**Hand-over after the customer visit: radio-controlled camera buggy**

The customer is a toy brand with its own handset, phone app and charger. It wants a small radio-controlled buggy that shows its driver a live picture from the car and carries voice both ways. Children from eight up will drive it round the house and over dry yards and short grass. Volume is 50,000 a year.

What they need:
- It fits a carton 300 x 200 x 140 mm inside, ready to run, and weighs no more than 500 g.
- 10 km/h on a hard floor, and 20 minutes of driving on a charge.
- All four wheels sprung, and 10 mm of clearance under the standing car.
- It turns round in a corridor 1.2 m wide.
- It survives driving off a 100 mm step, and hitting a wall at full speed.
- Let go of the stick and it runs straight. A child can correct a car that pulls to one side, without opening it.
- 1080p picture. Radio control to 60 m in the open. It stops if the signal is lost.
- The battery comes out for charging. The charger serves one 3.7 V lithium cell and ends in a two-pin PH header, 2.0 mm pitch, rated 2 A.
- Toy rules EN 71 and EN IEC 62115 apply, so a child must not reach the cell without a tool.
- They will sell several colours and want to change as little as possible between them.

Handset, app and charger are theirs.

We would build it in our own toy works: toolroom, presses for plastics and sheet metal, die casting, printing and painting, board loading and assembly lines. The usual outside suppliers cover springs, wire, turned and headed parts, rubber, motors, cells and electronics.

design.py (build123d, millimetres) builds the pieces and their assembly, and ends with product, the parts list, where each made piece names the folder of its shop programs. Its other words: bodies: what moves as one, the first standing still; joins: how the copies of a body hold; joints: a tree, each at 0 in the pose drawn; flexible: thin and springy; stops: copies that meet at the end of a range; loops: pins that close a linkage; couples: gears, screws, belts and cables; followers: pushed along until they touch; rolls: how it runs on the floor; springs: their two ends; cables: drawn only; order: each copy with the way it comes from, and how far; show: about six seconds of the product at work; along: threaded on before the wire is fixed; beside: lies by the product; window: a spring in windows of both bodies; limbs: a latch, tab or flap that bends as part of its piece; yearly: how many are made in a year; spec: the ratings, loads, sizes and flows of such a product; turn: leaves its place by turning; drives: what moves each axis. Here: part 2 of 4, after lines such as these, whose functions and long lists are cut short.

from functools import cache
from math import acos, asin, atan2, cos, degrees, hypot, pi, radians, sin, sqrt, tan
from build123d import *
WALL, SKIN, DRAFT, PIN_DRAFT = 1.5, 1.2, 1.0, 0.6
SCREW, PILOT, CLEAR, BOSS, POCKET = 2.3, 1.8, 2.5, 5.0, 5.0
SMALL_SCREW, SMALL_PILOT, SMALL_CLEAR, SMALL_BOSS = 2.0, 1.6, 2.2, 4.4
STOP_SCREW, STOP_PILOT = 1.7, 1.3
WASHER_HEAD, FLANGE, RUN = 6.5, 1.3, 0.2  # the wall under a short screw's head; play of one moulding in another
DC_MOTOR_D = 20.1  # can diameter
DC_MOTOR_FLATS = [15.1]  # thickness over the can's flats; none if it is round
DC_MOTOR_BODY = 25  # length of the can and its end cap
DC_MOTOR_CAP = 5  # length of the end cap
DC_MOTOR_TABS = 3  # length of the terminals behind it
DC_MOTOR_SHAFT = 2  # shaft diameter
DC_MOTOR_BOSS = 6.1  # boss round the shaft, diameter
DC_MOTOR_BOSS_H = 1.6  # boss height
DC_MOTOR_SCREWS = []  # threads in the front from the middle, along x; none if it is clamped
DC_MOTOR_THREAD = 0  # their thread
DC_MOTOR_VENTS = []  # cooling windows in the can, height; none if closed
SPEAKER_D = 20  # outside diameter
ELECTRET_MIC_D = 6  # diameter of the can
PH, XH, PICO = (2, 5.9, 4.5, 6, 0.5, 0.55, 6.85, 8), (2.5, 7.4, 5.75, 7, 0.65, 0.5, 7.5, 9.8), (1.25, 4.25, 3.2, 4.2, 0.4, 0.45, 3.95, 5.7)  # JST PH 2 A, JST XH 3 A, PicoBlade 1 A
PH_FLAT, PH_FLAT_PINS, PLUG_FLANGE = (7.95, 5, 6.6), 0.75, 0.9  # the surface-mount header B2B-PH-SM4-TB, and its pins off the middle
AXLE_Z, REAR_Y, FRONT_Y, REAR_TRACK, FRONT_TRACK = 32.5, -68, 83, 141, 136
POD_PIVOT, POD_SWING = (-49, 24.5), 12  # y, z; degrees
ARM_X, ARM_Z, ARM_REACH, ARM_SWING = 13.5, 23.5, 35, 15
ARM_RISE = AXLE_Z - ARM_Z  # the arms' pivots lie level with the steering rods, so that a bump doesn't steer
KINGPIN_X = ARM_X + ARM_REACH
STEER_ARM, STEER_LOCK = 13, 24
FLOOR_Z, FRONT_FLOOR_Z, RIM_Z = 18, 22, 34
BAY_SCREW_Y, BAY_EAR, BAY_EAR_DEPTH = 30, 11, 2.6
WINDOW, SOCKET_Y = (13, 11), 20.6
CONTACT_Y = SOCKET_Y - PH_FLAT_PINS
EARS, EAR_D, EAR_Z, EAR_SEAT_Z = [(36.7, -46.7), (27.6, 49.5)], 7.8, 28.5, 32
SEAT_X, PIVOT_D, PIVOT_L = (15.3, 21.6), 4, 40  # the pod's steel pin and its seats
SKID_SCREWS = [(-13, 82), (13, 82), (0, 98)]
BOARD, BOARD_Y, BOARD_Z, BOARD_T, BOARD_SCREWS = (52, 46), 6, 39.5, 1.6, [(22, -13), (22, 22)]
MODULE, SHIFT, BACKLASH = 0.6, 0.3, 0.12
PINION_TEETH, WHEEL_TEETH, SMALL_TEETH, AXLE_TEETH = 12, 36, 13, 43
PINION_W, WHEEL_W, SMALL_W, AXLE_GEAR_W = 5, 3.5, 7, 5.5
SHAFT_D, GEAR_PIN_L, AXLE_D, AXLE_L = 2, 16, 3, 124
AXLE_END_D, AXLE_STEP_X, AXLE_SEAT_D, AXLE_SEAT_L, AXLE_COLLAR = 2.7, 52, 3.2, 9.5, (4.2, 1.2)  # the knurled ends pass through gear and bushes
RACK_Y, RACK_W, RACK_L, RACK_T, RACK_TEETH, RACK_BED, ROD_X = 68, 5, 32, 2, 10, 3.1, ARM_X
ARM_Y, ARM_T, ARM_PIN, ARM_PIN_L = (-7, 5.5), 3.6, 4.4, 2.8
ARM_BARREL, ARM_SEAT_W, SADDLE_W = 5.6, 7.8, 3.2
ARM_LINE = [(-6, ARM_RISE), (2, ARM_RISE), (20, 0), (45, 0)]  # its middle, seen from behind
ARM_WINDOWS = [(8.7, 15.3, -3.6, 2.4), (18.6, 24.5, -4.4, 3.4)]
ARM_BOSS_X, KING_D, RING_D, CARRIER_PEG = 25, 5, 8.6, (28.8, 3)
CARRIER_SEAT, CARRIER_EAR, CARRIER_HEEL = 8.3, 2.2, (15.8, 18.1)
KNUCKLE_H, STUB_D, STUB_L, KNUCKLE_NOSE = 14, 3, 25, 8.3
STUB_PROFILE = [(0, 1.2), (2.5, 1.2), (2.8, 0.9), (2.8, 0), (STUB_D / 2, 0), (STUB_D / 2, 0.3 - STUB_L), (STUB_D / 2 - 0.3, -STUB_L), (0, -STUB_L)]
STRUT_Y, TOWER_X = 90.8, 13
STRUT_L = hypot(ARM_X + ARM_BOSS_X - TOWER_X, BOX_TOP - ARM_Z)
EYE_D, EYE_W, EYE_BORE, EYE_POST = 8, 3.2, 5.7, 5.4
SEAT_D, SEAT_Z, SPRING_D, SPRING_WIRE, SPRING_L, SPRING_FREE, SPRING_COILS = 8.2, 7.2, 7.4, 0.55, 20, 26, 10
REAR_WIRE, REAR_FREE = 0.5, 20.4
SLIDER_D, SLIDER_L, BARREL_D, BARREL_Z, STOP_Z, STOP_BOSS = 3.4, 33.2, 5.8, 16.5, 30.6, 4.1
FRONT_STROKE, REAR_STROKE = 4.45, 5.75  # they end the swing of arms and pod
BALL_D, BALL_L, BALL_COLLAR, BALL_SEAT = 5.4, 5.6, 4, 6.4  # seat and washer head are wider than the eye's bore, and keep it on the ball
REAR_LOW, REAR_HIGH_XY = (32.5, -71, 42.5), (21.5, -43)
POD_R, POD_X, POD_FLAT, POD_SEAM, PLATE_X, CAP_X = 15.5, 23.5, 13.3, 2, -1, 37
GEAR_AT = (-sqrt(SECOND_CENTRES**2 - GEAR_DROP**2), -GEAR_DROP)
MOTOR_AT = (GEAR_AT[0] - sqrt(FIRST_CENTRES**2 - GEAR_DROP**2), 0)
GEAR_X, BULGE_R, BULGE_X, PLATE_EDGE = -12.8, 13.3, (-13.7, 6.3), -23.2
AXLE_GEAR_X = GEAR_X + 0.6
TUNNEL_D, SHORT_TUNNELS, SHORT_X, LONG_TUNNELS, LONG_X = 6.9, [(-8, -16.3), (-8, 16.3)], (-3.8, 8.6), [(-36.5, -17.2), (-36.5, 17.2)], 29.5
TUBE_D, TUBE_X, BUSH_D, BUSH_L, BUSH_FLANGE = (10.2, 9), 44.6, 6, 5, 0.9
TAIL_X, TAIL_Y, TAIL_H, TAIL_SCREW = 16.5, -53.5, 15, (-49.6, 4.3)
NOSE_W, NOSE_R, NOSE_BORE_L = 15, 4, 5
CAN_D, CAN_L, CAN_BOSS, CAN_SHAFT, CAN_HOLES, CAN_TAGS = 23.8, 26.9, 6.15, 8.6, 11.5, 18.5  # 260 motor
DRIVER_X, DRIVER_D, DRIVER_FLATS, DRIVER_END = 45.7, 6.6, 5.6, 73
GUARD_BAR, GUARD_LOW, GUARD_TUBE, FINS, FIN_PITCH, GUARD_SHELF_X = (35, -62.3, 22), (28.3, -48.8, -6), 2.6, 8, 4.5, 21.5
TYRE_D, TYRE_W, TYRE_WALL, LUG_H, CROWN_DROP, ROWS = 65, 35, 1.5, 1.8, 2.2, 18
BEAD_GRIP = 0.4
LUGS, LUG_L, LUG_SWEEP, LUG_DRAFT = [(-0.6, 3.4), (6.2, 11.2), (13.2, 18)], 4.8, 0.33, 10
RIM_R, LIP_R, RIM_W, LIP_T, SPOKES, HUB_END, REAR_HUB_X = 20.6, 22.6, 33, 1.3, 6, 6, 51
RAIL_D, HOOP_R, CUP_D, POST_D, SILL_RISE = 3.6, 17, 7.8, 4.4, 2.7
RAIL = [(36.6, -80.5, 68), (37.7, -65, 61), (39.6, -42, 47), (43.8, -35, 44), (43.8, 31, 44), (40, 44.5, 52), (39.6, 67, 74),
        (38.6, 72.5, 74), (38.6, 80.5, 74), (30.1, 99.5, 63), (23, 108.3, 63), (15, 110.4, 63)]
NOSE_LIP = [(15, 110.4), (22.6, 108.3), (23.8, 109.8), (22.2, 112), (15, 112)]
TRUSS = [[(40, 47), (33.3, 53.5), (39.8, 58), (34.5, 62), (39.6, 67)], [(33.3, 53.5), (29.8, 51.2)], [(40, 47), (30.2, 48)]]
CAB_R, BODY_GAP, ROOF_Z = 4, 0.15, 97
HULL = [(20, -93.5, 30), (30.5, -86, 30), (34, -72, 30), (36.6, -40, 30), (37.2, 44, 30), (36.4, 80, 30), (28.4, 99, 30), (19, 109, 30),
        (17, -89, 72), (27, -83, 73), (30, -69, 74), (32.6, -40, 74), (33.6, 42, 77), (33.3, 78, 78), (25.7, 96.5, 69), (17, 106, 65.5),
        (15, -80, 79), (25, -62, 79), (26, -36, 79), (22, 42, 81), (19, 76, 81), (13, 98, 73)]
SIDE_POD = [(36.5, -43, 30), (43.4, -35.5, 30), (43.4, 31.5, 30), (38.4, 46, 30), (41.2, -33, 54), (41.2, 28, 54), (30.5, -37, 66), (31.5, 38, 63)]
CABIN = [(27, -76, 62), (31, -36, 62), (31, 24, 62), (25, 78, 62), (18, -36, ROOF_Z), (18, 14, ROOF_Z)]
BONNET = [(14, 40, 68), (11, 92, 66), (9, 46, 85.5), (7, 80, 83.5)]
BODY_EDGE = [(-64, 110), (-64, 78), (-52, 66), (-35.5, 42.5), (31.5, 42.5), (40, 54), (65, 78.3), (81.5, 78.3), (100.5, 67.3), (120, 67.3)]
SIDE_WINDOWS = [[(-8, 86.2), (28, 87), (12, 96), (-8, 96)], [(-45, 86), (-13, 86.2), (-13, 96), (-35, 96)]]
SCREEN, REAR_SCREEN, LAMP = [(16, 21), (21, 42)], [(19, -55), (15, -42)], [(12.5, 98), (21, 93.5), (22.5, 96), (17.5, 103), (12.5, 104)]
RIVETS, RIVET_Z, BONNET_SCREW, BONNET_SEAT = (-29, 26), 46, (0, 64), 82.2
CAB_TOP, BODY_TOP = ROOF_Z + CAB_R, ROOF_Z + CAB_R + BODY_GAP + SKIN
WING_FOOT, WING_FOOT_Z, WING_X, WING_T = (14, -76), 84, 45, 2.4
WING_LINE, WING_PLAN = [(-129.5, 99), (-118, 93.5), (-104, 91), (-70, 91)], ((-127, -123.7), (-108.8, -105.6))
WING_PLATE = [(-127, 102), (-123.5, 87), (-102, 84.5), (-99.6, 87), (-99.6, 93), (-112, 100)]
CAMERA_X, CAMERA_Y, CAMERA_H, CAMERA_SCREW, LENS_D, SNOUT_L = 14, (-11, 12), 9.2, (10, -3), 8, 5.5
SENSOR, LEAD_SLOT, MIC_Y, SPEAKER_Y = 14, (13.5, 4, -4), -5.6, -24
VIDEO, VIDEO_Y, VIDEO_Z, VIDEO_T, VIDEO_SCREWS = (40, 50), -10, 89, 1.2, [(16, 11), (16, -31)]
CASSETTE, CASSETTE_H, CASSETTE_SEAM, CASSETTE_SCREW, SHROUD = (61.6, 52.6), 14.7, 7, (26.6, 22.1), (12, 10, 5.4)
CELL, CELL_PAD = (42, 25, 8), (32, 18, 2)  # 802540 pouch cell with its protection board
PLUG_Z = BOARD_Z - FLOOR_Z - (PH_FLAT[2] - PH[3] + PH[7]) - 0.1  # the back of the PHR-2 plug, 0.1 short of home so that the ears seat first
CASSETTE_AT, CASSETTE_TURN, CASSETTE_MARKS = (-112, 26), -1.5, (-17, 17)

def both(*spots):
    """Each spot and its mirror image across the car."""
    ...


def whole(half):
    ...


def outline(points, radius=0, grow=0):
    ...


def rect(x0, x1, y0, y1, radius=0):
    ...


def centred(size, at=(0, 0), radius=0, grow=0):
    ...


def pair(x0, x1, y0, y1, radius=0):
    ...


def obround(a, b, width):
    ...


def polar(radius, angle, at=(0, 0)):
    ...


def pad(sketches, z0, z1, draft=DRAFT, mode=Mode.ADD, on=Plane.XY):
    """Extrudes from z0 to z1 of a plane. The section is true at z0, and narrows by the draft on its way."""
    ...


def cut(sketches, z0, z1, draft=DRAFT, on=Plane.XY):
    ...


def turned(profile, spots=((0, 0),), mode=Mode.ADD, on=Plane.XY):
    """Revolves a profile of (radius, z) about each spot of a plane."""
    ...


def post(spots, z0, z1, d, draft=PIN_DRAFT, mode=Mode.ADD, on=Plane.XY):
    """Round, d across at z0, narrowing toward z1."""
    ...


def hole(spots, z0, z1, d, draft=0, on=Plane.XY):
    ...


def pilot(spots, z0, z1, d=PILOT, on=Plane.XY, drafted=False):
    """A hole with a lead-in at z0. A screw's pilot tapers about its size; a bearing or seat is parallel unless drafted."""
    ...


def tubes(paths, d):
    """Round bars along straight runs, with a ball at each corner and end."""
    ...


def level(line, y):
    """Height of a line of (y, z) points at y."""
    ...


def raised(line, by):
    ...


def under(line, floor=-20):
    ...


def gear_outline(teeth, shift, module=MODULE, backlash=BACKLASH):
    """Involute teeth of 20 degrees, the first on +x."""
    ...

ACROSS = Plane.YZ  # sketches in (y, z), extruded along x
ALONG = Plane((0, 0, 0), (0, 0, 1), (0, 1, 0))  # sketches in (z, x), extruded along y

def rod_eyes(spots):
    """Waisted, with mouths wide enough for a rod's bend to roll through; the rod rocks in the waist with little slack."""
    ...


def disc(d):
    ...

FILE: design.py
# ---------------------------------------------------------------- front suspension

@cache
def make_right_arm():
    rear, front, half = *ARM_Y, ARM_T / 2
    strut_y, boss_y = STRUT_Y - FRONT_Y, SKID_SCREWS[1][1] - FRONT_Y
    shoulder, end = strut_y - EYE_W / 2 - 0.15, strut_y + EYE_W / 2 + 0.15
    deep = ARM_BARREL / 2 - 0.3  # the fork is deeper at the pins
    widths = [(0, rear, front, deep), (ARM_LINE[1][0], rear, front, deep), *[(x, rear, front, half) for x in (8, ARM_LINE[2][0], 27)], (ARM_REACH - 1, -3.7, 3.7, half)]
    section = lambda z, y0, y1, h: outline([(y0, z), (y0 + 0.05, z - h), (y1 - 0.05, z - h), (y1, z), (y1 - 0.05, z + h), (y0 + 0.05, z + h)])
    with BuildPart() as pins:
        post([(0, ARM_RISE)], -rear, -front, ARM_BARREL, 0, on=Plane.XZ)
        post([(0, ARM_RISE)], ARM_PIN_L - rear, -front - ARM_PIN_L, ARM_PIN, 0, on=Plane.XZ)
        rings = pins.edges().filter_by(GeomType.CIRCLE).filter_by(lambda e: e.radius < ARM_BARREL / 2 - 0.1)
        fillet(rings, 0.4)
    with BuildPart() as coring:  # the underside is cored between its edges
        pad([outline([(27.9, -5.3), (32.2, -3.5), (30.3, -1.5), (30.3, 1.5), (31.9, 3.2), (27.9, 4.3)]), rect(8.2, 22, front - 1.4, front - 0.7)], -half, ARM_RISE, 0)
        pad(obround((ARM_BOSS_X, 0), (ARM_BOSS_X + 3, 0), 2.9), -half, ARM_RISE, 0)
        pad(under(raised(ARM_LINE, 1 - half)), -20, 20, 0, Mode.INTERSECT, Plane.XZ)
    with BuildPart() as rib:  # on the rear edge, beside the windows
        pad(rect(6, 27, rear + 0.3, rear + 2.3), 0, ARM_RISE + 3)
        pad(outline([(7, level(ARM_LINE, 7) + half - 0.2), (20, half - 0.4), (26.8, half - 0.4), (25, half + 3)]), -20, 20, 0, Mode.INTERSECT, Plane.XZ)
    with BuildPart() as arm:
        loft([ACROSS.offset(x) * section(level(ARM_LINE, x), *sizes) for x, *sizes in widths], ruled=True)
        add(pins.part)
        cut([obround((-6, boss_y), (1.2, boss_y), 7.2), *[rect(*w, 1.2) for w in ARM_WINDOWS]], -half, ARM_RISE + 3, -PIN_DRAFT)
        for way in (1, -1):
            post([(ARM_REACH, 0)], 0, way * half, RING_D, DRAFT)
        post([(ARM_BOSS_X, 0)], CARRIER_SEAT, -half, BOSS + 0.1, -PIN_DRAFT)
        pad(rect(*CARRIER_HEEL, -3.3, 3.3, 0.5), CARRIER_SEAT, level(ARM_LINE, CARRIER_HEEL[0]), -PIN_DRAFT)  # bears the carrier's heel
        add(rib.part)
        add(coring.part, mode=Mode.SUBTRACT)
        post([(0, ARM_BOSS_X)], front - 1.8, shoulder, 6.4, 0, on=ALONG)
        post([(0, ARM_BOSS_X)], shoulder, end, EYE_POST, 0, on=ALONG)
        pilot([(0, ARM_BOSS_X)], end, end - 6.7, on=ALONG)
        pilot([(ARM_BOSS_X, 0)], CARRIER_SEAT, 0)
        pilot([(ARM_REACH, 0)], half, -half, KING_D + RUN)
        hole([(CARRIER_PEG[0], s * CARRIER_PEG[1]) for s in (1, -1)], half, half - 1.6, 1.6 + RUN)
    return arm.part


def make_left_arm():
    with BuildPart() as arm:
        add(make_right_arm().mirror(Plane.YZ), clean=False)
    return arm.part


def make_carrier():
    """Stands on the arm's end and holds the upper kingpin. Its heel bears 9 behind the screw, which so takes 4 times the wheel's load"""
    foot, seat, top = ARM_T / 2, CARRIER_SEAT, AXLE_Z - ARM_Z + KNUCKLE_H / 2 + 0.1
    heel, back, face = CARRIER_HEEL[0], ARM_BOSS_X + 2.8, ARM_BOSS_X + 4.9
    with BuildPart() as carrier:
        loft([Pos(0, 0, foot) * rect(back, face, -4.2, 4.2), Pos(0, 0, top + 1) * rect(back + 0.3, face + 0.3, -4, 4)], ruled=True)
        pad(rect(heel, back + 1.6, -3.55, 3.55, 1), seat, seat + CARRIER_EAR, 0)
        for s in (1, -1):  # gussets each side of the screw
            loft([Pos(0, 0, seat + CARRIER_EAR - 0.1) * rect(heel + 1, back + 1, s * 2.3, s * 3.5), Pos(0, 0, top + 2.3) * rect(back - 0.9, back + 1, s * 2.45, s * 3.35)], ruled=True)
        pad(obround((back + RING_D / 2 + 0.4, 0), (ARM_REACH, 0), RING_D), top, top + 2.8, 0)
        pad(rect(back + 0.3, back + RING_D / 2, -4, 4), top, top + 2.8, 0)
        post([(CARRIER_PEG[0], s * CARRIER_PEG[1]) for s in (1, -1)], foot + 0.1, foot - 1.3, 1.6, 0)
        hole([(ARM_BOSS_X, 0)], foot, seat + CARRIER_EAR + 0.1, CLEAR)
        pilot([(ARM_REACH, 0)], top, top + 3, KING_D + RUN)
    return carrier.part


def make_knuckle():
    """Alike above and below, so that it serves both sides. The kingpins are cross-ribbed."""
    rib, pin_end = 1.9, KNUCKLE_H / 2 + ARM_T + 0.1
    with BuildPart() as knuckle:
        for way in (1, -1):
            turned([(0, 0), (3.6, 0), (3.5, way * KNUCKLE_H / 2), (KING_D / 2, way * KNUCKLE_H / 2), (KING_D / 2 - 0.04, way * (pin_end - 0.3)), (KING_D / 2 - 0.3, way * pin_end), (0, way * pin_end)])
            cut([rect(sx * rib / 2, sx * 6, sy * rib / 2, sy * 6) for sx in (1, -1) for sy in (1, -1)], 0, way * (pin_end + 0.1), -PIN_DRAFT)
        pad(obround((0, 0), (0, -STEER_ARM + 0.3), 5.6), -RACK_T / 2, RACK_T / 2, 0)
        for way in (1, -1):  # the arm is deeper toward its root
            pad(obround((0, -0.6), (0, -6.8), 5.3), 0, way * 1.7, 2)
        post([(0, 0)], -1.5, KNUCKLE_NOSE, 6, 0, on=ACROSS)
        pilot([(0, 0)], KNUCKLE_NOSE, 0.5, STUB_D - 0.1, on=ACROSS)
        rod_eyes([(0, -STEER_ARM)])
    return knuckle.part


def make_stub_axle():
    """From the underside of its head; the tip is knurled."""
    with BuildPart() as pin:
        turned(STUB_PROFILE)
    return pin.part


def strut_eye(z):
    turned([(EYE_BORE / 2, -EYE_W / 2), (EYE_D / 2 - 0.05, -EYE_W / 2), (EYE_D / 2, 0), (EYE_D / 2 - 0.05, EYE_W / 2), (EYE_BORE / 2, EYE_W / 2), (EYE_BORE / 2 - 0.02, 0)], [(z, 0)], on=ALONG)


def strut_slider(stroke):
    """From its eye along z. The slot's ends are the stops."""
    with BuildPart() as slider:
        turned([(0, 3.1), (1.5, 3.1), (1.9, SEAT_Z - 1.4), (SEAT_D / 2, SEAT_Z - 1.2), (SEAT_D / 2, SEAT_Z - 0.03), (2.9, SEAT_Z), (2.9, SEAT_Z + 0.6), (SLIDER_D / 2, SEAT_Z + 1.4),
                (SLIDER_D / 2, SLIDER_L - 0.4), (SLIDER_D / 2 - 0.4, SLIDER_L), (0, SLIDER_L)])
        strut_eye(0)
        cut(obround((STOP_Z - RUN / 2, 0), (STOP_Z - stroke + RUN / 2, 0), STOP_SCREW + RUN), -3, 3, 0, ALONG)
    return slider.part


def make_front_slider():
    with BuildPart() as slider:
        add(strut_slider(FRONT_STROKE))
    return slider.part


def make_rear_slider():
    with BuildPart() as slider:
        add(strut_slider(REAR_STROKE))
    return slider.part


def make_strut_body():
    seat = SEAT_Z + SPRING_L
    with BuildPart() as body:
        turned([(0, BARREL_Z), (BARREL_D / 2 - 0.3, BARREL_Z), (BARREL_D / 2, BARREL_Z + 0.6), (BARREL_D / 2, seat), (SEAT_D / 2, seat + 0.03), (SEAT_D / 2, seat + 1.2), (BARREL_D / 2, seat + 1.3),
                (BARREL_D / 2, STRUT_L - 5.4), (1.5, STRUT_L - 3.1), (0, STRUT_L - 3.1)])
        strut_eye(STRUT_L)
        for way in (1, -1):
            post([(STOP_Z, 0)], 0, way * STOP_BOSS, 4, DRAFT, on=ALONG)
        pilot([(0, 0)], BARREL_Z, SLIDER_L + REAR_STROKE + 0.6, SLIDER_D + 0.2)
        hole([(STOP_Z, 0)], -5, 5, STOP_PILOT, on=ALONG)
    return body.part


def coil_sleeve(wire):
    with BuildPart() as spring:
        Cylinder(SPRING_D / 2, SPRING_L, align=(Align.CENTER, Align.CENTER, Align.MIN))
        Hole(SPRING_D / 2 - wire)
    return spring.part


def make_strut_spring():
    """Front: 0.29 N/mm, fitted 6 short of its free length."""
    with BuildPart() as spring:
        add(coil_sleeve(SPRING_WIRE))
    return spring.part


def make_rear_spring():
    """0.19 N/mm, and barely preloaded: the motor behind the axle nearly balances the pod about its pivot."""
    with BuildPart() as spring:
        add(coil_sleeve(REAR_WIRE))
    return spring.part


def make_pivot_ball():
    with BuildPart() as ball:
        Sphere(BALL_D / 2)
        Cylinder(BALL_COLLAR / 2, BALL_L)
        Hole(SCREW / 2 + 0.05)
    return ball.part


# ---------------------------------------------------------------- rear pod, about the axle

POD_PIN = (POD_PIVOT[0] - REAR_Y, POD_PIVOT[1] - AXLE_Z)
POD_BALL = (REAR_LOW[1] - REAR_Y, REAR_LOW[2] - AXLE_Z)


def pod_outline(grow=0):
    with BuildSketch() as sketch:
        with Locations((0, 0), MOTOR_AT):
            Circle(POD_R + grow)
        with Locations((MOTOR_AT[0] / 2, 0)):
            Rectangle(-MOTOR_AT[0], 2 * (POD_FLAT + grow))
    return sketch.sketch


def tail_outline(grow=0):
    return rect(TAIL_Y - grow, MOTOR_AT[0] - 8, -TAIL_H / 2 - grow, TAIL_H / 2 + grow, 1.6 + grow)


def pod_half(side):
    """What both halves share: shell, gear bulge, nose with the pin's seat, tail, axle tube and strut post."""
    x = lambda v: side * v
    bulge, short = (v[side > 0] for v in (BULGE_X, SHORT_X))
    with BuildPart() as tail_room:
        pad(tail_outline(-1.3), POD_SEAM, x(TAIL_X - WALL), on=ACROSS)
        post([MOTOR_AT], POD_SEAM, x(30), 2 * POD_R - 0.3, -PIN_DRAFT, Mode.SUBTRACT, ACROSS)
        post([TAIL_SCREW], x(TAIL_X - 8), x(TAIL_X), 7.6, -PIN_DRAFT, Mode.SUBTRACT, ACROSS)
    with BuildPart() as half:
        pad(pod_outline(), POD_SEAM, x(POD_X), on=ACROSS)
        fillet(half.faces().sort_by(Axis.X)[-1 if side > 0 else 0].edges(), 0.9)
        turned([(0, POD_SEAM), (BULGE_R, POD_SEAM), (BULGE_R - 0.15, bulge - x(1)), (BULGE_R - 1, bulge), (0, bulge)], [GEAR_AT], on=ACROSS)
        pad(obround(POD_PIN, (8, -6.2), 2 * NOSE_R), POD_SEAM, x(NOSE_W), on=ACROSS)
        pad(tail_outline(), POD_SEAM, x(TAIL_X), PIN_DRAFT, on=ACROSS)
        post(SHORT_TUNNELS, POD_SEAM, short, TUNNEL_D, DRAFT, on=ACROSS)
        turned([(0, x(POD_X - 1)), (TUBE_D[0] / 2, x(POD_X - 1)), (TUBE_D[1] / 2, x(TUBE_X - 0.4)), (TUBE_D[1] / 2 - 0.4, x(TUBE_X)), (0, x(TUBE_X))], on=ACROSS)
        # gussets of the tube, and the strut's post on a web
        for angle, reach, length, thick in ((180, 8.6, 41, 2.4), (-55, 6.6, 41, 1.4), (55, 6.6, 41, 1.4)):
            turn = ACROSS.location * Rot(0, 0, angle)
            add(Solid.make_loft([(turn * Pos(0, 0, x(v)) * rect(3.6, r, -t / 2, t / 2)).wire() for v, r, t in ((POD_X - 0.5, reach, thick), (length, 4.4, thick - 0.5))], True))
        seat = REAR_LOW[0] - BALL_L / 2
        post([POD_BALL], x(seat), x(POD_X - 0.5), BALL_SEAT, -DRAFT, on=ACROSS)
        pad(obround(POD_BALL, (POD_BALL[0] * 0.45, POD_BALL[1] * 0.45), 1.6), x(POD_X - 0.5), x(seat - 1.2), on=ACROSS)
        # rooms
        cut(pod_outline(-WALL), POD_SEAM, x(POD_X - WALL), on=ACROSS)
        post([GEAR_AT], POD_SEAM, bulge - x(WALL), 2 * (BULGE_R - WALL), PIN_DRAFT, Mode.SUBTRACT, ACROSS)
        add(tail_room.part, mode=Mode.SUBTRACT)
        cut(obround(POD_PIN, (POD_PIN[0] - 2.5, POD_PIN[1] + 0.4), 2 * (NOSE_R - WALL)), POD_SEAM, x(NOSE_W - NOSE_BORE_L), on=ACROSS)
        pilot([POD_PIN], x(NOSE_W), x(NOSE_W - NOSE_BORE_L - 1), PIVOT_D + 0.1, ACROSS, drafted=True)
        hole([(0, 0)], x(POD_X - 2), x(TUBE_X - BUSH_L - 1.2), 7 if side > 0 else BUSH_D - 0.3, 1.5, ACROSS)
        hole([(0, 0)], x(TUBE_X - BUSH_L - 2), x(TUBE_X), AXLE_D + 1, on=ACROSS)
        hole([(0, 0)], x(TUBE_X), x(TUBE_X - BUSH_L), BUSH_D + 0.16, PIN_DRAFT, ACROSS)
        pilot([POD_BALL], x(seat), x(POD_X - WALL - 0.5), on=ACROSS)
        pilot([TAIL_SCREW], x(TAIL_X), x(TAIL_X - 7), on=ACROSS)
    return half.part


def make_left_pod():
    pin_start = GEAR_X - 2.8
    with BuildPart() as pod:
        add(pod_half(-1))
        post(LONG_TUNNELS[1:], POD_SEAM, PLATE_X - 6, TUNNEL_D, DRAFT, on=ACROSS)
        post([GEAR_AT], GEAR_X - 0.2, -POD_X + 1, 4.4, -DRAFT, on=ACROSS)
        pilot([GEAR_AT], GEAR_X - 0.2, pin_start - 0.1, SHAFT_D + 0.05, ACROSS)
        hole([(0, 0)], WALL - POD_X, WALL - POD_X - BUSH_L, BUSH_D + 0.1, PIN_DRAFT, ACROSS)  # a third bush, beside the gear, keeps the axle from bowing
        cut(rect(-60, PLATE_EDGE, -25, 25), PLATE_X, POD_SEAM + 1, 0, ACROSS)  # step for the motor plate
        pilot(SHORT_TUNNELS, POD_SEAM, SHORT_X[0] - 1, on=ACROSS)
        hole(LONG_TUNNELS[1:], PLATE_X - 6.1, PLATE_X - WALL, POCKET - 0.3, PIN_DRAFT, ACROSS)
        hole(LONG_TUNNELS[1:], PLATE_X - 3, PLATE_X + 1, CLEAR, on=ACROSS)
    return pod.part


def make_right_pod():
    with BuildPart() as pod:
        add(pod_half(1))
        post(LONG_TUNNELS, POD_SEAM, POD_X, TUNNEL_D, PIN_DRAFT, on=ACROSS)
        hole([MOTOR_AT], POD_X - 3, POD_X + 1, CAN_D + 0.2, on=ACROSS)
        hole(SHORT_TUNNELS, SHORT_X[1] + 0.1, POD_SEAM + 2.5, POCKET - 0.3, PIN_DRAFT, ACROSS)
        hole(SHORT_TUNNELS, POD_SEAM - 1, SHORT_X[1], CLEAR, on=ACROSS)
        pilot(LONG_TUNNELS, POD_X, POD_X - 9, on=ACROSS)
        pilot(LONG_TUNNELS, POD_SEAM, POD_SEAM + 9, on=ACROSS)
    return pod.part


def make_motor_plate():
    """Its rim shows between the halves. It centres the motor, stops it turning, and carries the gear's pin."""
    with BuildPart() as plate:
        pad([pod_outline(), tail_outline()], PLATE_X, POD_SEAM, 0, on=ACROSS)
        post(LONG_TUNNELS[1:], PLATE_X, POD_SEAM, TUNNEL_D, 0, on=ACROSS)
        cut(rect(PLATE_EDGE - 0.1, 30, -25, 25), PLATE_X - 1, POD_SEAM + 1, 0, ACROSS)
        pad(obround((PLATE_EDGE - 3, 0), GEAR_AT, 9), PLATE_X, POD_SEAM, 0, on=ACROSS)
        hole([MOTOR_AT], PLATE_X, PLATE_X + 1.3, 14, on=ACROSS)
        post([GEAR_AT], PLATE_X, GEAR_X + SMALL_W + WHEEL_W + 0.2, 4.6, 0, on=ACROSS)
        # spigots that locate it in both halves
        for x0, x1 in ((PLATE_X, PLATE_X - 1.5), (POD_SEAM, POD_SEAM + 1.5)):
            post([polar(POD_R - WALL - 0.9, a, MOTOR_AT) for a in (85, 180, 275)], x0, x1, 1.6, 0, on=ACROSS)
        post([(MOTOR_AT[0], s * CAN_HOLES / 2) for s in (1, -1)], POD_SEAM, POD_SEAM + 1.5, 2.1, 0, on=ACROSS)
        pilot([MOTOR_AT], POD_SEAM, PLATE_X, CAN_BOSS + 0.1, ACROSS)
        pilot([GEAR_AT], GEAR_X + SMALL_W + WHEEL_W + 0.2, GEAR_X - 2.8 + GEAR_PIN_L + 0.1, SHAFT_D + 0.05, ACROSS)
        hole(LONG_TUNNELS[1:], PLATE_X, POD_SEAM, CLEAR, on=ACROSS)
    return plate.part


def make_motor_cap():
    bell, duct = POD_SEAM + CAN_L, (MOTOR_AT[0] + 8, -13.5, -11, 5)
    with BuildPart() as cap:
        post([MOTOR_AT], POD_X, CAP_X, 2 * POD_R - 0.8, DRAFT, on=ACROSS)
        fillet(cap.edges().group_by(Axis.X)[-1], 1.5)
        pad(rect(*duct, 1.5), POD_X, CAP_X - 2, on=ACROSS)  # room for the motor's capacitor
        post(LONG_TUNNELS, POD_X, LONG_X, TUNNEL_D - 0.1, DRAFT, on=ACROSS)
        hole([MOTOR_AT], POD_X, CAP_X - WALL, 2 * (POD_R - WALL) - 0.6, DRAFT, ACROSS)
        cut(rect(duct[0] - 2, duct[1] - 1.3, duct[2] + 1.3, duct[3] - 1.3), POD_X, CAP_X - 3.3, on=ACROSS)
        post([MOTOR_AT], bell + 0.25, CAP_X - 1, 11.2, -DRAFT, on=ACROSS)
        hole([MOTOR_AT], bell + 0.25, CAP_X - WALL, 8.7, DRAFT, ACROSS)
        cut(rect(MOTOR_AT[0] + 6, MOTOR_AT[0] + 16, 6.4, 11.4), POD_X - 0.1, CAP_X - 3.4, on=ACROSS)  # slot for the leads
        hole(LONG_TUNNELS, LONG_X + 0.1, POD_X + 2, POCKET - 0.3, PIN_DRAFT, ACROSS)
        hole(LONG_TUNNELS, POD_X - 1, LONG_X, CLEAR, on=ACROSS)
    return cap.part


def make_rear_guard():
    (bar_x, bar_y, bar_z), (low_x, low_y, low_z) = GUARD_BAR, GUARD_LOW
    slope = lambda x, z: (x, low_y + (bar_y - low_y) * (z - low_z) / (bar_z - low_z), z)
    inner, outer, face, knee = TAIL_X + 0.2, TAIL_X + 2.4, TAIL_Y - 0.1, TAIL_H / 2 + 1
    back = [(face, -TAIL_H / 2 - 0.5), (face, knee), (bar_y + 0.9, bar_z), (bar_y - 0.9, bar_z - 0.4), (face - 1.7, knee - 0.5), (face - 1.7, -TAIL_H / 2 - 0.5)]
    fins = [(k - (FINS - 1) / 2) * FIN_PITCH for k in range(FINS)]
    with BuildPart() as ribs:
        pad([centred((60, 1.4), (0, x)) for x in fins], face, bar_y - 3, on=ALONG)
        pad(outline([(face - 1, -TAIL_H / 2), (face - 1, knee), (bar_y + 0.3, bar_z - 1.6), (bar_y - 1.2, bar_z - 3), (bar_y - 1.2, knee + 3), (face - 3, -TAIL_H / 2 + 1)]), -30, 30, 0, Mode.INTERSECT, ACROSS)
    with BuildPart() as guard:
        pad(outline(back), -22, 22, 0, on=ACROSS)
        cut([centred((9, FIN_PITCH - 1.9), (knee + 6, x + FIN_PITCH / 2)) for x in fins[:-1]], -70, -50, 0, ALONG)
        cut([rect(-TAIL_H, low_z + 2.5, s * outer, s * 30) for s in (1, -1)], -70, -50, 0, ALONG)
        add(ribs.part)
        # cheeks that are screwed to the pod's tail
        pad([rect(-TAIL_H / 2 - 0.5, TAIL_H / 2 + 0.5, s * inner, s * outer, 0.5) for s in (1, -1)], face - 0.5, TAIL_SCREW[0] + 2.7, PIN_DRAFT, on=ALONG)
        pad([rect(-TAIL_H / 2 - 0.3, low_z - 0.2, s * (outer - 0.5), s * GUARD_SHELF_X) for s in (1, -1)], low_y, face - 1.5, PIN_DRAFT, on=ALONG)
        bars = [[slope(-bar_x, bar_z), slope(bar_x, bar_z)]]
        for s in (1, -1):
            bars += [[slope(s * 32.3, bar_z), slope(s * low_x, low_z), slope(s * (outer - 0.4), low_z)], [slope(s * 28.8, bar_z), slope(s * 21.3, 12)], [slope(s * 28.8, low_z + 3.5), slope(s * 21, 6.5)]]
        tubes(bars, GUARD_TUBE)
        hole([TAIL_SCREW], -outer - 0.3, outer + 0.3, CLEAR, on=ACROSS)
    return guard.part


def make_motor_pinion():
    with BuildPart() as pinion:
        extrude(gear_outline(PINION_TEETH, SHIFT), PINION_W)
        pilot([(0, 0)], 0, PINION_W, SHAFT_D - 0.05)
    return pinion.part


def make_compound_gear():
    with BuildPart() as gear:
        extrude(gear_outline(SMALL_TEETH, SHIFT), SMALL_W + 0.1)
        extrude(Plane.XY.offset(SMALL_W) * gear_outline(WHEEL_TEETH, -SHIFT), WHEEL_W)
        turned([(2.8, SMALL_W + WHEEL_W), (8.3, SMALL_W + WHEEL_W), (8.2, SMALL_W + 1.7), (2.9, SMALL_W + 1.7)], mode=Mode.SUBTRACT)
        pilot([(0, 0)], 0, SMALL_W + WHEEL_W, SHAFT_D + 0.12)
    return gear.part


def make_axle_gear():
    """Slides over the axle's end and journal, and is pressed on the seat up to the collar. Its hub keeps the inner bush in."""
    hub = WALL + BUSH_FLANGE + 0.3 - POD_X - AXLE_GEAR_X
    with BuildPart() as gear:
        extrude(gear_outline(AXLE_TEETH, -SHIFT), AXLE_GEAR_W)
        post([(0, 0)], 0, hub, 7, DRAFT)
        for face, web in ((0, 1.8), (AXLE_GEAR_W, AXLE_GEAR_W - 1.8)):
            turned([(3.5, face), (10.3, face), (10.2, web), (3.6, web)], mode=Mode.SUBTRACT)
        pilot([(0, 0)], AXLE_GEAR_W, hub, AXLE_SEAT_D - 0.1)
        hole([(0, 0)], hub, AXLE_GEAR_W - AXLE_SEAT_L, AXLE_SEAT_D + 0.6, DRAFT)
    return gear.part


def axle_profile():
    """(radius, x): thin ends, journals, and the gear's seat against a collar."""
    end, tip, shaft, seat, collar = AXLE_L / 2, AXLE_END_D / 2, AXLE_D / 2, AXLE_SEAT_D / 2, AXLE_COLLAR[0] / 2
    stop = AXLE_GEAR_X + AXLE_GEAR_W
    right = [(shaft, AXLE_STEP_X), (tip, AXLE_STEP_X + 0.4), (tip, end - 0.3), (tip - 0.3, end), (0, end)]
    middle = [(shaft, stop - AXLE_SEAT_L), (seat, stop - AXLE_SEAT_L + 0.4), (seat, stop), (collar, stop), (collar, stop + AXLE_COLLAR[1] - 0.3), (shaft, stop + AXLE_COLLAR[1])]
    return [*[(radius, -x) for radius, x in reversed(right)], *middle, *right]


def make_rear_axle():
    """Knurled on the gear's seat and on both ends, whose knurls stay under the journals' size."""
    with BuildPart() as axle:
        turned(axle_profile())
    return axle.part


def make_axle_bush():
    with BuildPart() as bush:
        turned([(0, BUSH_FLANGE), (3.8, BUSH_FLANGE), (3.8, 0), (BUSH_D / 2, 0), (BUSH_D / 2 - 0.05, 0.5 - BUSH_L), (BUSH_D / 2 - 0.35, 0.2 - BUSH_L), (0, 0.2 - BUSH_L)])
        pilot([(0, 0)], BUSH_FLANGE, -BUSH_L, AXLE_D + 0.12)
    return bush.part


def hexagon(flats, radius):
    with BuildSketch() as sketch:
        RegularPolygon(flats / 2, 6, major_radius=False)
        fillet(sketch.vertices(), radius)
    return sketch.sketch


def make_wheel_driver():
    """From its inner end: pressed on the axle's knurl, with a hexagon for the rim."""
    neck, end = REAR_HUB_X - DRIVER_X - 0.1, DRIVER_END - DRIVER_X
    with BuildPart() as driver:
        post([(0, 0)], neck, 0, DRIVER_D)
        pad(hexagon(DRIVER_FLATS, 0.5), neck, end, PIN_DRAFT)
        turned([(2.25, end), (3.5, end), (3.5, end - 1.25)], mode=Mode.SUBTRACT)
        step, grip, floor = AXLE_STEP_X - DRIVER_X, AXLE_END_D / 2 - 0.05, AXLE_L / 2 - DRIVER_X
        turned([(0, 0), (AXLE_D / 2 + 0.3, 0), (AXLE_D / 2 + 0.07, 0.3), (AXLE_D / 2 + 0.01, step), (grip, step + 0.6), (grip, floor), (0, floor)], mode=Mode.SUBTRACT)
        pilot([(0, 0)], end, end - 8.5)
    return driver.part


# ---------------------------------------------------------------- wheels, about z with the outer side up

def tyre_section(wall=0):
    """The carcass, or with a wall the room inside it."""
    crown, side, seat = TYRE_D / 2 - LUG_H - wall, TYRE_W / 2 - 0.5 - wall, RIM_W / 2 - LIP_T - wall
    shoulder, heel, bead = (crown - CROWN_DROP - 0.3, side), LIP_R + 0.1 + wall * 0.7, RIM_R - BEAD_GRIP - wall
    with BuildSketch(Plane.XZ) as sketch:
        with BuildLine():
            Bezier((shoulder[0], -side), (2 * crown - shoulder[0], 0), shoulder)
            Polyline((shoulder[0], side), (heel + 1.2, side), (heel, side - 0.8), (heel, seat), (bead, seat), (bead, -seat), (heel, -seat), (heel, 0.8 - side), (heel + 1.2, -side), (shoulder[0], -side))
        make_face()
        fillet([v for v in sketch.vertices() if abs(v.X - shoulder[0]) < 0.01], 2.4 - wall)
    return sketch.sketch


def tread_section(height):
    """The band that the blocks are cut from; it wraps over the shoulders."""
    crown, half = TYRE_D / 2 - LUG_H + height, TYRE_W / 2
    edge, low = crown - CROWN_DROP, TYRE_D / 2 - LUG_H - CROWN_DROP - 3.2
    side = [(crown, 4.8), (crown - CROWN_DROP / 2, 12.2), (edge, half - 1.5), (edge - 1.6, half), (low + 0.6, half), (low, half - 1)]
    return Plane.XZ * outline([*side, *[(r, -u) for r, u in reversed(side)]])

def make_tyre():
    root, top, half = TYRE_D / 2 - 8, TYRE_D / 2 + 0.5, TYRE_W / 2 + 2
    flanks = lambda low, high: [(r, v + side * (top - 1.5 - r) * tan(radians(LUG_DRAFT))) for r, v, side in ((root, low, -1), (top, low, -1), (top, high, 1), (root, high, 1))]
    with BuildPart() as row:  # three blocks on a low bar, swept back from the middle
        for span, height in (*[(span, LUG_H) for span in LUGS], ((LUGS[0][1] - 1, LUGS[2][0] + 1), LUG_H * 0.35)):
            revolve(tread_section(height) & Plane.XZ * outline(flanks(*span)), Axis.Z)
        ConvexPolyhedron([(LUG_SWEEP * (u - 8) + v, -r, u) for r, v in flanks(-LUG_L / 2, LUG_L / 2) for u in (-half, half)], mode=Mode.INTERSECT)
    with BuildPart() as tyre:
        revolve(tyre_section(), Axis.Z)
        left, right = row.part.solid(), row.part.solid().mirror(Plane.XY)
        add([Rot(0, 0, 360 * (k + step) / ROWS) * side for k in range(ROWS) for side, step in ((left, 0), (right, 0.5))])
        revolve(tyre_section(TYRE_WALL), Axis.Z, mode=Mode.SUBTRACT)
    return tyre.part


def rim_shell():
    """Barrel with a lip at each end, and a dished face with windows."""
    half, lip, inside = RIM_W / 2, RIM_W / 2 - LIP_T, RIM_R - SKIN
    bead = lip - TYRE_WALL - 0.1
    with BuildPart() as rim:
        outside = [(LIP_R - 0.4, half), (LIP_R, half - 0.4), (LIP_R, lip), (RIM_R, lip), (RIM_R, bead), (RIM_R + 0.6, bead - 0.05), (RIM_R + 0.6, bead - 0.9), (RIM_R - 0.1, bead - 1.8)]
        turned([(0, HUB_END), (5, HUB_END), (6.5, HUB_END + 4), (inside - 2.2, half - 2.5), (inside - 0.2, half), *outside, *[(r, -z) for r, z in reversed(outside)],
                (inside + 0.3, -half), (inside, 0.4 - half), (inside - 0.3, half - 3.6), (7.4, HUB_END + 2.7), (5.9, HUB_END - 1.5), (0, HUB_END - 1.5)])
        cut([Rot(0, 0, 360 * k / SPOKES) * outline([(9.3, -2), (16.6, -6), (17.7, 0), (16.6, 6), (9.3, 2)], 1.2) for k in range(SPOKES)], half, HUB_END, 1.5)
    return rim.part


def make_rear_rim():
    start, floor = REAR_HUB_X - REAR_TRACK / 2, DRIVER_END - REAR_TRACK / 2
    with BuildPart() as rim:
        add(rim_shell())
        post([(0, 0)], start, HUB_END - 1, 10.4, -PIN_DRAFT)
        cut(hexagon(DRIVER_FLATS + RUN, 0.4), start, floor, PIN_DRAFT)
        hole([(0, 0)], floor + FLANGE, HUB_END + 1, WASHER_HEAD + 0.7)
        hole([(0, 0)], floor - 1, HUB_END, CLEAR)
    return rim.part


def make_front_rim():
    start = KINGPIN_X + KNUCKLE_NOSE + 0.2 - FRONT_TRACK / 2
    with BuildPart() as rim:
        add(rim_shell())
        post([(0, 0)], start, HUB_END - 1, 6.4, -DRAFT)
        for end in (HUB_END, start):  # cored from both ends
            hole([(0, 0)], end, (HUB_END + start) / 2, STUB_D + 0.36, PIN_DRAFT)
    return rim.part


# ---------------------------------------------------------------- frame, cab, body and wing

SILL = [(-140, RAIL[0][2]), *[(y, z) for _, y, z in RAIL[:10]], (140, RAIL[-1][2])]  # the rail seen from the side


@cache
def wrapped(corners, radius):
    """The smooth hull of a half's corner points and their mirror images."""
    with BuildPart() as hull:
        ConvexPolyhedron(both(*corners))
        offset(amount=radius, kind=Kind.ARC)
    return hull.part


@cache
def cab_form(radius, bonnet=False):
    with BuildPart() as form:
        for corners in (HULL, SIDE_POD, CABIN, BONNET)[:3 + bonnet]:
            add(wrapped(tuple(corners), radius))
    return form.part


def make_frame():
    hoop_x, hoop_y, hoop_z = RAIL[0]
    with BuildPart() as cups:
        for x, y in both(*EARS):
            post([(x, y)], level(SILL, y) + 5, RIM_Z, CUP_D + 0.5)
        pad(under(raised(SILL, RAIL_D / 2)), -60, 60, 0, Mode.INTERSECT, ACROSS)
    with BuildPart() as frame:
        with BuildLine() as hoop:
            FilletPolyline(*whole([RAIL[0], (hoop_x, hoop_y - HOOP_R - 0.5, hoop_z)]), radius=HOOP_R)
        sweep(Plane(RAIL[0], z_dir=(0, -1, 0)) * disc(RAIL_D - 0.4), hoop.wire())
        tubes([whole(RAIL)], RAIL_D)
        tubes([[(s * x, y, level(SILL, y)) for x, y in bar] for bar in TRUSS for s in (1, -1)], 2.2)
        add(cups.part)
        pad([outline([(s * x, y) for x, y in NOSE_LIP]) for s in (1, -1)], RAIL[-1][2] - 0.7, RAIL[-1][2] + 0.7, 0)
        hole(both(*EARS), RIM_Z + WALL, RAIL[0][2], POST_D + 0.4, -DRAFT)
        hole(both(*EARS), RIM_Z - 1, RIM_Z + 3, CLEAR)
    return frame.part


def roof_openings(z0, z1):
    """Camera screws, the slot for its leads, and the speaker's grille."""
    hole(both(CAMERA_SCREW), z0, z1, CLEAR)
    slots = [obround((x, SPEAKER_Y - reach), (x, SPEAKER_Y + reach), 2) for x, reach in ((0, 7), *both((3.3, 6.2), (6.6, 3.4)))]
    cut([centred(LEAD_SLOT[:2], (0, LEAD_SLOT[2]), 1), *slots], z0, z1, 0)


def make_cab():
    ceiling = CAB_TOP - SKIN
    with BuildPart() as posts:
        post(both(*EARS), RIM_Z + WALL, ROOF_Z, POST_D, -0.55)
        add(cab_form(CAB_R - SKIN / 2), mode=Mode.INTERSECT)
    with BuildPart() as feet:
        post(both(*EARS), RIM_Z + WALL, ROOF_Z, POST_D, -0.55)
        pad(under(raised(SILL, SILL_RISE + 0.1)), -60, 60, 0, Mode.INTERSECT, ACROSS)
    with BuildPart() as ribs:  # each side of the wing's feet
        pad([centred((1.3, 50), (x + dx, y + 3)) for x, y in both(WING_FOOT) for dx in (3.2, -3.2)], WING_FOOT_Z, WING_FOOT_Z - 11, PIN_DRAFT)
        cut(under([(-100, WING_FOOT_Z - 10.5), (WING_FOOT[1] + 5, WING_FOOT_Z - 10.5), (-54, WING_FOOT_Z + 0.5), (-40, WING_FOOT_Z + 0.5)]), -60, 60, 0, ACROSS)
        add(wrapped(tuple(HULL), CAB_R - SKIN / 2), mode=Mode.INTERSECT)
    with BuildPart() as cab:
        add(cab_form(CAB_R))
        add(cab_form(CAB_R - SKIN), mode=Mode.SUBTRACT)
        cut(under(raised(SILL, SILL_RISE)), -60, 60, 0, ACROSS)
        add(posts.part)
        add(feet.part)
        add(ribs.part)
        post(both(*VIDEO_SCREWS), VIDEO_Z, ceiling + 0.5, SMALL_BOSS - 0.2, -PIN_DRAFT)
        turned([(SPEAKER_D / 2 - 1.6, ceiling + 0.3), (SPEAKER_D / 2 + 1.2, ceiling + 0.3), (SPEAKER_D / 2 + 1.1, ceiling - 2.8), (SPEAKER_D / 2 + 0.1, ceiling - 2.8),
                (SPEAKER_D / 2 + 0.1, ceiling - 1), (SPEAKER_D / 2 - 1.6, ceiling - 1)], [(0, SPEAKER_Y)])
        post(both(CAMERA_SCREW), ceiling + 0.5, CAB_TOP + BODY_GAP, 5.6, 0)
        post(both(WING_FOOT), WING_FOOT_Z, WING_FOOT_Z - 2.6, 7, 0)
        post([BONNET_SCREW], BONNET_SEAT - FLANGE, BONNET_SEAT + 3, 7.4, -DRAFT)
        hole([BONNET_SCREW], BONNET_SEAT, BONNET_SEAT + 8, 5.2, -DRAFT)
        hole([BONNET_SCREW, *both(WING_FOOT)], WING_FOOT_Z - 4, WING_FOOT_Z + 1, CLEAR)
        roof_openings(ceiling - 0.5, CAB_TOP + 1)
        pilot(both(*EARS), RIM_Z + WALL, RIM_Z + 10)
        pilot(both(*VIDEO_SCREWS), VIDEO_Z, VIDEO_Z + 7, SMALL_PILOT)
    return cab.part


def make_body():
    inner = CAB_R + BODY_GAP
    with BuildPart() as bonnet_post:
        post([BONNET_SCREW], BONNET_SEAT, ROOF_Z, 4.6, -DRAFT)
        add(wrapped(tuple(BONNET), inner + SKIN / 2), mode=Mode.INTERSECT)
    with BuildPart() as body:
        add(cab_form(inner + SKIN, True))
        for side in (1, -1):
            post([(y, RIVET_Z) for y in RIVETS], side * 46.5, side * 48, 3.4, 25, on=ACROSS)
        add(cab_form(inner, True), mode=Mode.SUBTRACT)
        cut(outline([*BODY_EDGE, (120, 0), (-120, 0), (-120, 110)]), -60, 60, 0, ACROSS)
        cut([outline(w, 2) for w in SIDE_WINDOWS], -60, 60, 0, ACROSS)
        cut([outline(whole(SCREEN), 2.5), outline(whole(REAR_SCREEN), 2.5), *[outline([(s * x, y) for x, y in LAMP], 0.8) for s in (1, -1)]], 62.5, 110, 0)
        cut([obround((-4.5, y), (4.5, y), 1.8) for y in (71, 74.5, 78)], 70, 110, 0)  # bonnet vents
        add(bonnet_post.part)
        roof_openings(CAB_TOP - 1, BODY_TOP + 1)
        pilot([BONNET_SCREW], BONNET_SEAT, BONNET_SEAT + 6)
    return body.part


def make_wing():
    (rear_mid, rear_tip), (front_mid, front_tip) = WING_PLAN
    foot_x, foot_y = WING_FOOT
    with BuildSketch() as plan:
        with BuildLine():
            rear = ThreePointArc((-WING_X, rear_tip), (0, rear_mid), (WING_X, rear_tip))
            front = ThreePointArc((-WING_X, front_tip), (0, front_mid), (WING_X, front_tip))
            Line(rear @ 0, front @ 0)
            Line(rear @ 1, front @ 1)
        make_face()
    with BuildPart() as plates:  # thickest along the blade, and drafted away from it
        for side in (1, -1):
            loft([ALONG.offset(y) * outline([(z + dz, side * WING_X + s * t) for dz, t, s in ((-16, 0.55, 1), (0, 1, 1), (16, 0.55, 1), (16, 0.55, -1), (0, 1, -1), (-16, 0.55, -1))]) for y, z in WING_LINE], ruled=True)
        pad(outline(WING_PLATE, 1.5), -60, 60, 0, Mode.INTERSECT, ACROSS)
    with BuildPart() as wing:
        pad(outline([*raised(WING_LINE, WING_T / 2), *reversed(raised(WING_LINE, -WING_T / 2))]), -WING_X, WING_X, 0, on=ACROSS)
        pad(plan.sketch, 70, 120, 0, Mode.INTERSECT)
        add(plates.part)
        for x in (foot_x, -foot_x):  # arms, deepest at their feet
            loft([ALONG.offset(y) * outline([(level(WING_LINE, y) + v * h, x + u) for v, u in ((-1, 1.55), (0, 1.75), (1, 1.55), (1, -1.55), (0, -1.75), (-1, -1.55))])
                  for y, h in ((foot_y - 1, 5), (WING_LINE[2][0], 3.5), (WING_LINE[1][0], 1.6))], ruled=True)
        post(both(WING_FOOT), WING_LINE[-1][1], WING_FOOT_Z, 6.8, DRAFT)
        post(both(WING_FOOT), WING_LINE[-1][1], WING_LINE[-1][1] + 5.4, 6.8, 4)
        pilot(both(WING_FOOT), WING_FOOT_Z, WING_FOOT_Z + 9.5)
    return wing.part


# ---------------------------------------------------------------- camera, about its optical axis

def camera_half(way):
    """One half of the housing, with the ribs that hold the sensor's board."""
    with BuildPart() as half:
        pad(rect(-CAMERA_X, CAMERA_X, *CAMERA_Y, 4), 0, way * CAMERA_H, 3)
        fillet(half.faces().sort_by(Axis.Z)[-1 if way > 0 else 0].edges(), 2.4 if way > 0 else 1.2)
        turned([(0, CAMERA_Y[1] - 2), (6.2, CAMERA_Y[1] - 2), (5.7, CAMERA_Y[1] + SNOUT_L - 0.1), (0, CAMERA_Y[1] + SNOUT_L + 0.1)], on=ALONG)
        cut(centred((60, 60)), 0, -way * 20, 0)
        cut(rect(-CAMERA_X + 1.3, CAMERA_X - 1.3, CAMERA_Y[0] + 1.3, CAMERA_Y[1] - 1.3, 2.7), 0, way * (CAMERA_H - 1.4), 3)
        turned([(0, 0), (LENS_D / 2 + 0.05, 0), (LENS_D / 2 + 0.05, CAMERA_Y[1] + SNOUT_L - 1.5), (LENS_D / 2 + 0.7, CAMERA_Y[1] + SNOUT_L + 0.2), (0, CAMERA_Y[1] + SNOUT_L + 0.2)], mode=Mode.SUBTRACT, on=ALONG)
        pad(pair(SENSOR / 2 - 1.5, SENSOR / 2 + 1.3, -1.2, 2.2), way * 2, way * (CAMERA_H - 1), -DRAFT)
        cut(rect(-SENSOR / 2 - 0.1, SENSOR / 2 + 0.1, -0.12, 1.12), 0, way * (SENSOR / 2 + 0.05), PIN_DRAFT)
    return half.part


def make_camera_base():
    with BuildPart() as base:
        add(camera_half(-1))
        post(both(CAMERA_SCREW), -CAMERA_H + 3.5, -CAMERA_H + 1, 6.6, -DRAFT)
        pilot(both(CAMERA_SCREW), -CAMERA_H + 3.5, -CAMERA_H + 1.4, 4.6)
        hole(both(CAMERA_SCREW), -CAMERA_H - 1, 0, CLEAR)
        cut(centred(LEAD_SLOT[:2], (0, LEAD_SLOT[2]), 1), -CAMERA_H - 1, -CAMERA_H + 1.5, 0)
    return base.part


def make_camera_cover():
    ceiling = CAMERA_H - 1.4
    with BuildPart() as cover:
        add(camera_half(1))
        post(both(CAMERA_SCREW), -CAMERA_H + 1.4, ceiling + 0.3, 4.4, -0.55)
        pad(pair(CAMERA_SCREW[0], CAMERA_X - 1.2, CAMERA_SCREW[1] - 1.9, CAMERA_SCREW[1] + 1.9), 0, ceiling + 0.2, -DRAFT)
        post([(0, MIC_Y)], ceiling - 2.4, ceiling + 0.3, ELECTRET_MIC_D + 2.4, -DRAFT)
        pilot([(0, MIC_Y)], ceiling - 2.4, ceiling, ELECTRET_MIC_D + 0.1)
        hole([(0, MIC_Y)], ceiling - 1, CAMERA_H + 1, 1.5)
        pilot(both(CAMERA_SCREW), -CAMERA_H + 1.4, 2)
    return cover.part


# ---------------------------------------------------------------- battery cassette

CASSETTE_SCREWS = both(CASSETTE_SCREW, (CASSETTE_SCREW[0], -CASSETTE_SCREW[1]))


def seam_key(grow):
    return outline(whole([(7.5 + grow, CASSETTE_SEAM - 2.6 - grow), (9.5 + grow, CASSETTE_SEAM + 0.01)]))


def make_cassette_base():
    with BuildPart() as base:
        pad(centred(CASSETTE, radius=1.6), 0, CASSETTE_SEAM)
        pad(obround((0, -BAY_SCREW_Y), (0, BAY_SCREW_Y), BAY_EAR - 0.8), 0, BAY_EAR_DEPTH)
        post(both((22.7, 0)), 0, 1.3, 23, 0)  # finger tabs
        cut(centred(CASSETTE, radius=0.6, grow=-1.3), CASSETTE_SEAM, 1.3)
        cut(seam_key(0.1), -40, 40, 0, Plane.XZ)
        pad([centred((5.6, 5.6), (x * 1.02, y * 1.025), 1.2) for x, y in CASSETTE_SCREWS], CASSETTE_SEAM, 1, -DRAFT)
        pad(pair(1.9, 3.1, SOCKET_Y - 2.5, SOCKET_Y + 2.2), PLUG_Z, 1, -PIN_DRAFT)  # bears the plug
        pilot(CASSETTE_SCREWS, CASSETTE_SEAM, 1.2, SMALL_PILOT)
        hole([(0, BAY_SCREW_Y), (0, -BAY_SCREW_Y)], 0, 3, CLEAR + 0.3)  # wide, so that the plug finds its socket
    return base.part


def make_cassette_lid():
    size = [v - 0.25 for v in CASSETTE]
    with BuildPart() as keys:
        pad(centred(size, radius=1.6), CASSETTE_SEAM + 0.01, 0, 0)
        cut(centred(size, radius=0.6, grow=-1.2), CASSETTE_SEAM + 0.01, 0, 0)
        pad(seam_key(0), -40, 40, 0, Mode.INTERSECT, Plane.XZ)
    with BuildPart() as lid:
        pad(centred(size, radius=1.6), CASSETTE_SEAM, CASSETTE_H, 2)
        pad(centred(SHROUD, (0, SOCKET_Y)), CASSETTE_H - 0.5, CASSETTE_H + SHROUD[2])
        cut(centred(size, radius=0.6, grow=-1.2), CASSETTE_SEAM, 2 * CELL_PAD[2] + CELL[2] + 1.3, 2)
        add(keys.part)
        cut(centred(SHROUD, (0, SOCKET_Y), grow=-1.15), CASSETTE_H + SHROUD[2], CASSETTE_H)
        # ribs with a lead-in centre the shroud on the header before the plug enters it
        rim, (rib_x, rib_y) = CASSETTE_H + SHROUD[2], (v / 2 + 0.1 for v in PH_FLAT[:2])
        guide = lambda face, wall: [(face, CASSETTE_H), (face + 0.05, rim - 0.7), (face + 0.65, rim), (wall, rim), (wall, CASSETTE_H)]
        for s in (1, -1):
            pad(outline([(s * x, z) for x, z in guide(rib_x, SHROUD[0] / 2 - 0.6)]), -SOCKET_Y - 0.6, -SOCKET_Y + 0.6, 0, on=Plane.XZ)
            for x0, x1 in ((2.2, 3.4), (-3.4, -2.2)):
                pad(outline([(SOCKET_Y + s * y, z) for y, z in guide(rib_y, SHROUD[1] / 2 - 0.6)]), x0, x1, 0, on=ACROSS)
        # the PHR-2 plug floats 0.1 in its hole, and a ledge over its flange draws it out of the header
        cut([Pos(0, CONTACT_Y) * s for s in plug_nose(PH, 0.1)], PLUG_Z, CASSETTE_H + 1, 0)
        cut(Pos(0, CONTACT_Y) * plug_flange(PH, 0.1), PLUG_Z - 1, PLUG_Z + PLUG_FLANGE + 0.05, 0)
        cut([centred((4, 2), (s * size[0] / 2, y)) for s in (1, -1) for y in CASSETTE_MARKS], CASSETTE_SEAM, CASSETTE_SEAM + 0.7, 0)
        post(CASSETTE_SCREWS, CASSETTE_SEAM, CASSETTE_H - 0.5, 6.5, -DRAFT)
        hole(CASSETTE_SCREWS, CASSETTE_H, CASSETTE_SEAM + WALL, 4.7, DRAFT)
        hole(CASSETTE_SCREWS, CASSETTE_SEAM, CASSETTE_H, SMALL_CLEAR)
    return lid.part


# ---------------------------------------------------------------- boards

def make_control_board():
    with BuildPart() as board:
        pad(centred(BOARD, (0, BOARD_Y), 2), 0, BOARD_T, 0)
        hole(both(*BOARD_SCREWS), 0, BOARD_T, SMALL_CLEAR)
    return board.part


def make_video_board():
    """Hangs under the roof with its parts facing down."""
    with BuildPart() as board:
        pad(centred(VIDEO, (0, VIDEO_Y), 2), 0, VIDEO_T, 0)
        hole(both(*VIDEO_SCREWS), 0, VIDEO_T, SMALL_CLEAR)
    return board.part


# ---------------------------------------------------------------- bought parts

def make_screw(d, length, washer=0):
    """Pan head with a cross recess; a washer head has a flange under it."""
    top = 0.83 * d
    flange = [(washer / 2, 0), (washer / 2, 0.5), (0.95 * d, 0.6)] if washer else [(0.95 * d, 0)]
    with BuildPart() as screw:
        turned([(0, -length), (0.1 * d, -length), (d / 2, 0.8 * d - length), (d / 2, 0), *flange, (0.95 * d, 0.48 * d), (0.8 * d, 0.7 * d), (0.63 * d, top), (0, top)])
        for plane in (Plane.XZ, Plane.YZ):
            cut(outline(whole([(0.15 * d, 0.25 * d), (0.55 * d, top + 0.01)])), -0.11 * d, 0.11 * d, 0, plane)
    return screw.part


def make_pin(d, length):
    with BuildPart() as pin:
        Cylinder(d / 2, length, align=(Align.CENTER, Align.CENTER, Align.MIN))
        chamfer(pin.edges().filter_by(GeomType.CIRCLE), d / 10)
    return pin.part


def make_drive_motor():
    """260 can: front face on z = 0, the shaft toward +z."""
    with BuildPart() as motor:
        turned([(0, 1.7), (CAN_BOSS / 2, 1.7), (CAN_BOSS / 2, 0), (9, 0), (9.5, -0.5), (9.5, -3.3), (CAN_D / 2 - 0.5, -3.3), (CAN_D / 2, -3.8), (CAN_D / 2, 0.6 - CAN_L),
                (CAN_D / 2 - 0.6, -CAN_L), (4.25, -CAN_L), (4.25, -CAN_L - 2), (0, -CAN_L - 2)])
        pad([centred((2.9, 0.3), (0, s * CAN_TAGS / 2)) for s in (1, -1)], -CAN_L, -CAN_L - 5, 0)
        hole([(0, s * CAN_HOLES / 2) for s in (1, -1)], 0, -2, 2.3)
        hole([(0, 0)], 2, -CAN_L, SHAFT_D + 0.04)
    return motor.part


def make_drive_motor_shaft():
    with BuildPart() as shaft:
        post([(0, 0)], 1 - CAN_L, CAN_SHAFT, SHAFT_D, 0)
        chamfer(shaft.edges().group_by(Axis.Z)[-1], 0.2)
    return shaft.part


def dc_motor_helper(width, top, length):
    with BuildSketch(Plane.XY.offset(top)) as outline:
        Circle(width / 2)
        for flats in DC_MOTOR_FLATS:
            Rectangle(width + 1, flats + width - DC_MOTOR_D, mode=Mode.INTERSECT)
    return extrude(outline.sketch, -length)


def make_dc_motor_motor():
    top = Align.CENTER, Align.CENTER, Align.MAX
    with BuildPart() as motor:
        add(dc_motor_helper(DC_MOTOR_D, 0, DC_MOTOR_BODY - DC_MOTOR_CAP))
        fillet(motor.faces().sort_by(Axis.Z)[-1].edges(), 0.9)  # the can is drawn from sheet
        add(dc_motor_helper(DC_MOTOR_D - 1, DC_MOTOR_CAP - DC_MOTOR_BODY, DC_MOTOR_CAP))  # plastic end cap
        Cylinder(DC_MOTOR_BOSS / 2, DC_MOTOR_BOSS_H, align=(Align.CENTER, Align.CENTER, Align.MIN))
        Cylinder(DC_MOTOR_SHAFT / 2 + 0.02, 2 * DC_MOTOR_BOSS_H + 2, mode=Mode.SUBTRACT)
        with Locations((0, 0, -DC_MOTOR_BODY)):
            Cylinder(DC_MOTOR_BOSS / 2, DC_MOTOR_TABS / 2, align=top)  # rear bearing
        with Locations((-DC_MOTOR_D * 0.33, 0, -DC_MOTOR_BODY), (DC_MOTOR_D * 0.33, 0, -DC_MOTOR_BODY)):
            Box(0.4, DC_MOTOR_D * 0.1, DC_MOTOR_TABS, align=top)  # terminals
        for x in DC_MOTOR_SCREWS:
            with Locations((x, 0, 0)):
                Cylinder(DC_MOTOR_THREAD / 2, 6, mode=Mode.SUBTRACT)
        for high in DC_MOTOR_VENTS:
            with Locations((0, DC_MOTOR_D / 2, -high), (0, -DC_MOTOR_D / 2, -high)):
                Box(DC_MOTOR_D * 0.35, 4, high, mode=Mode.SUBTRACT)
    return motor.part
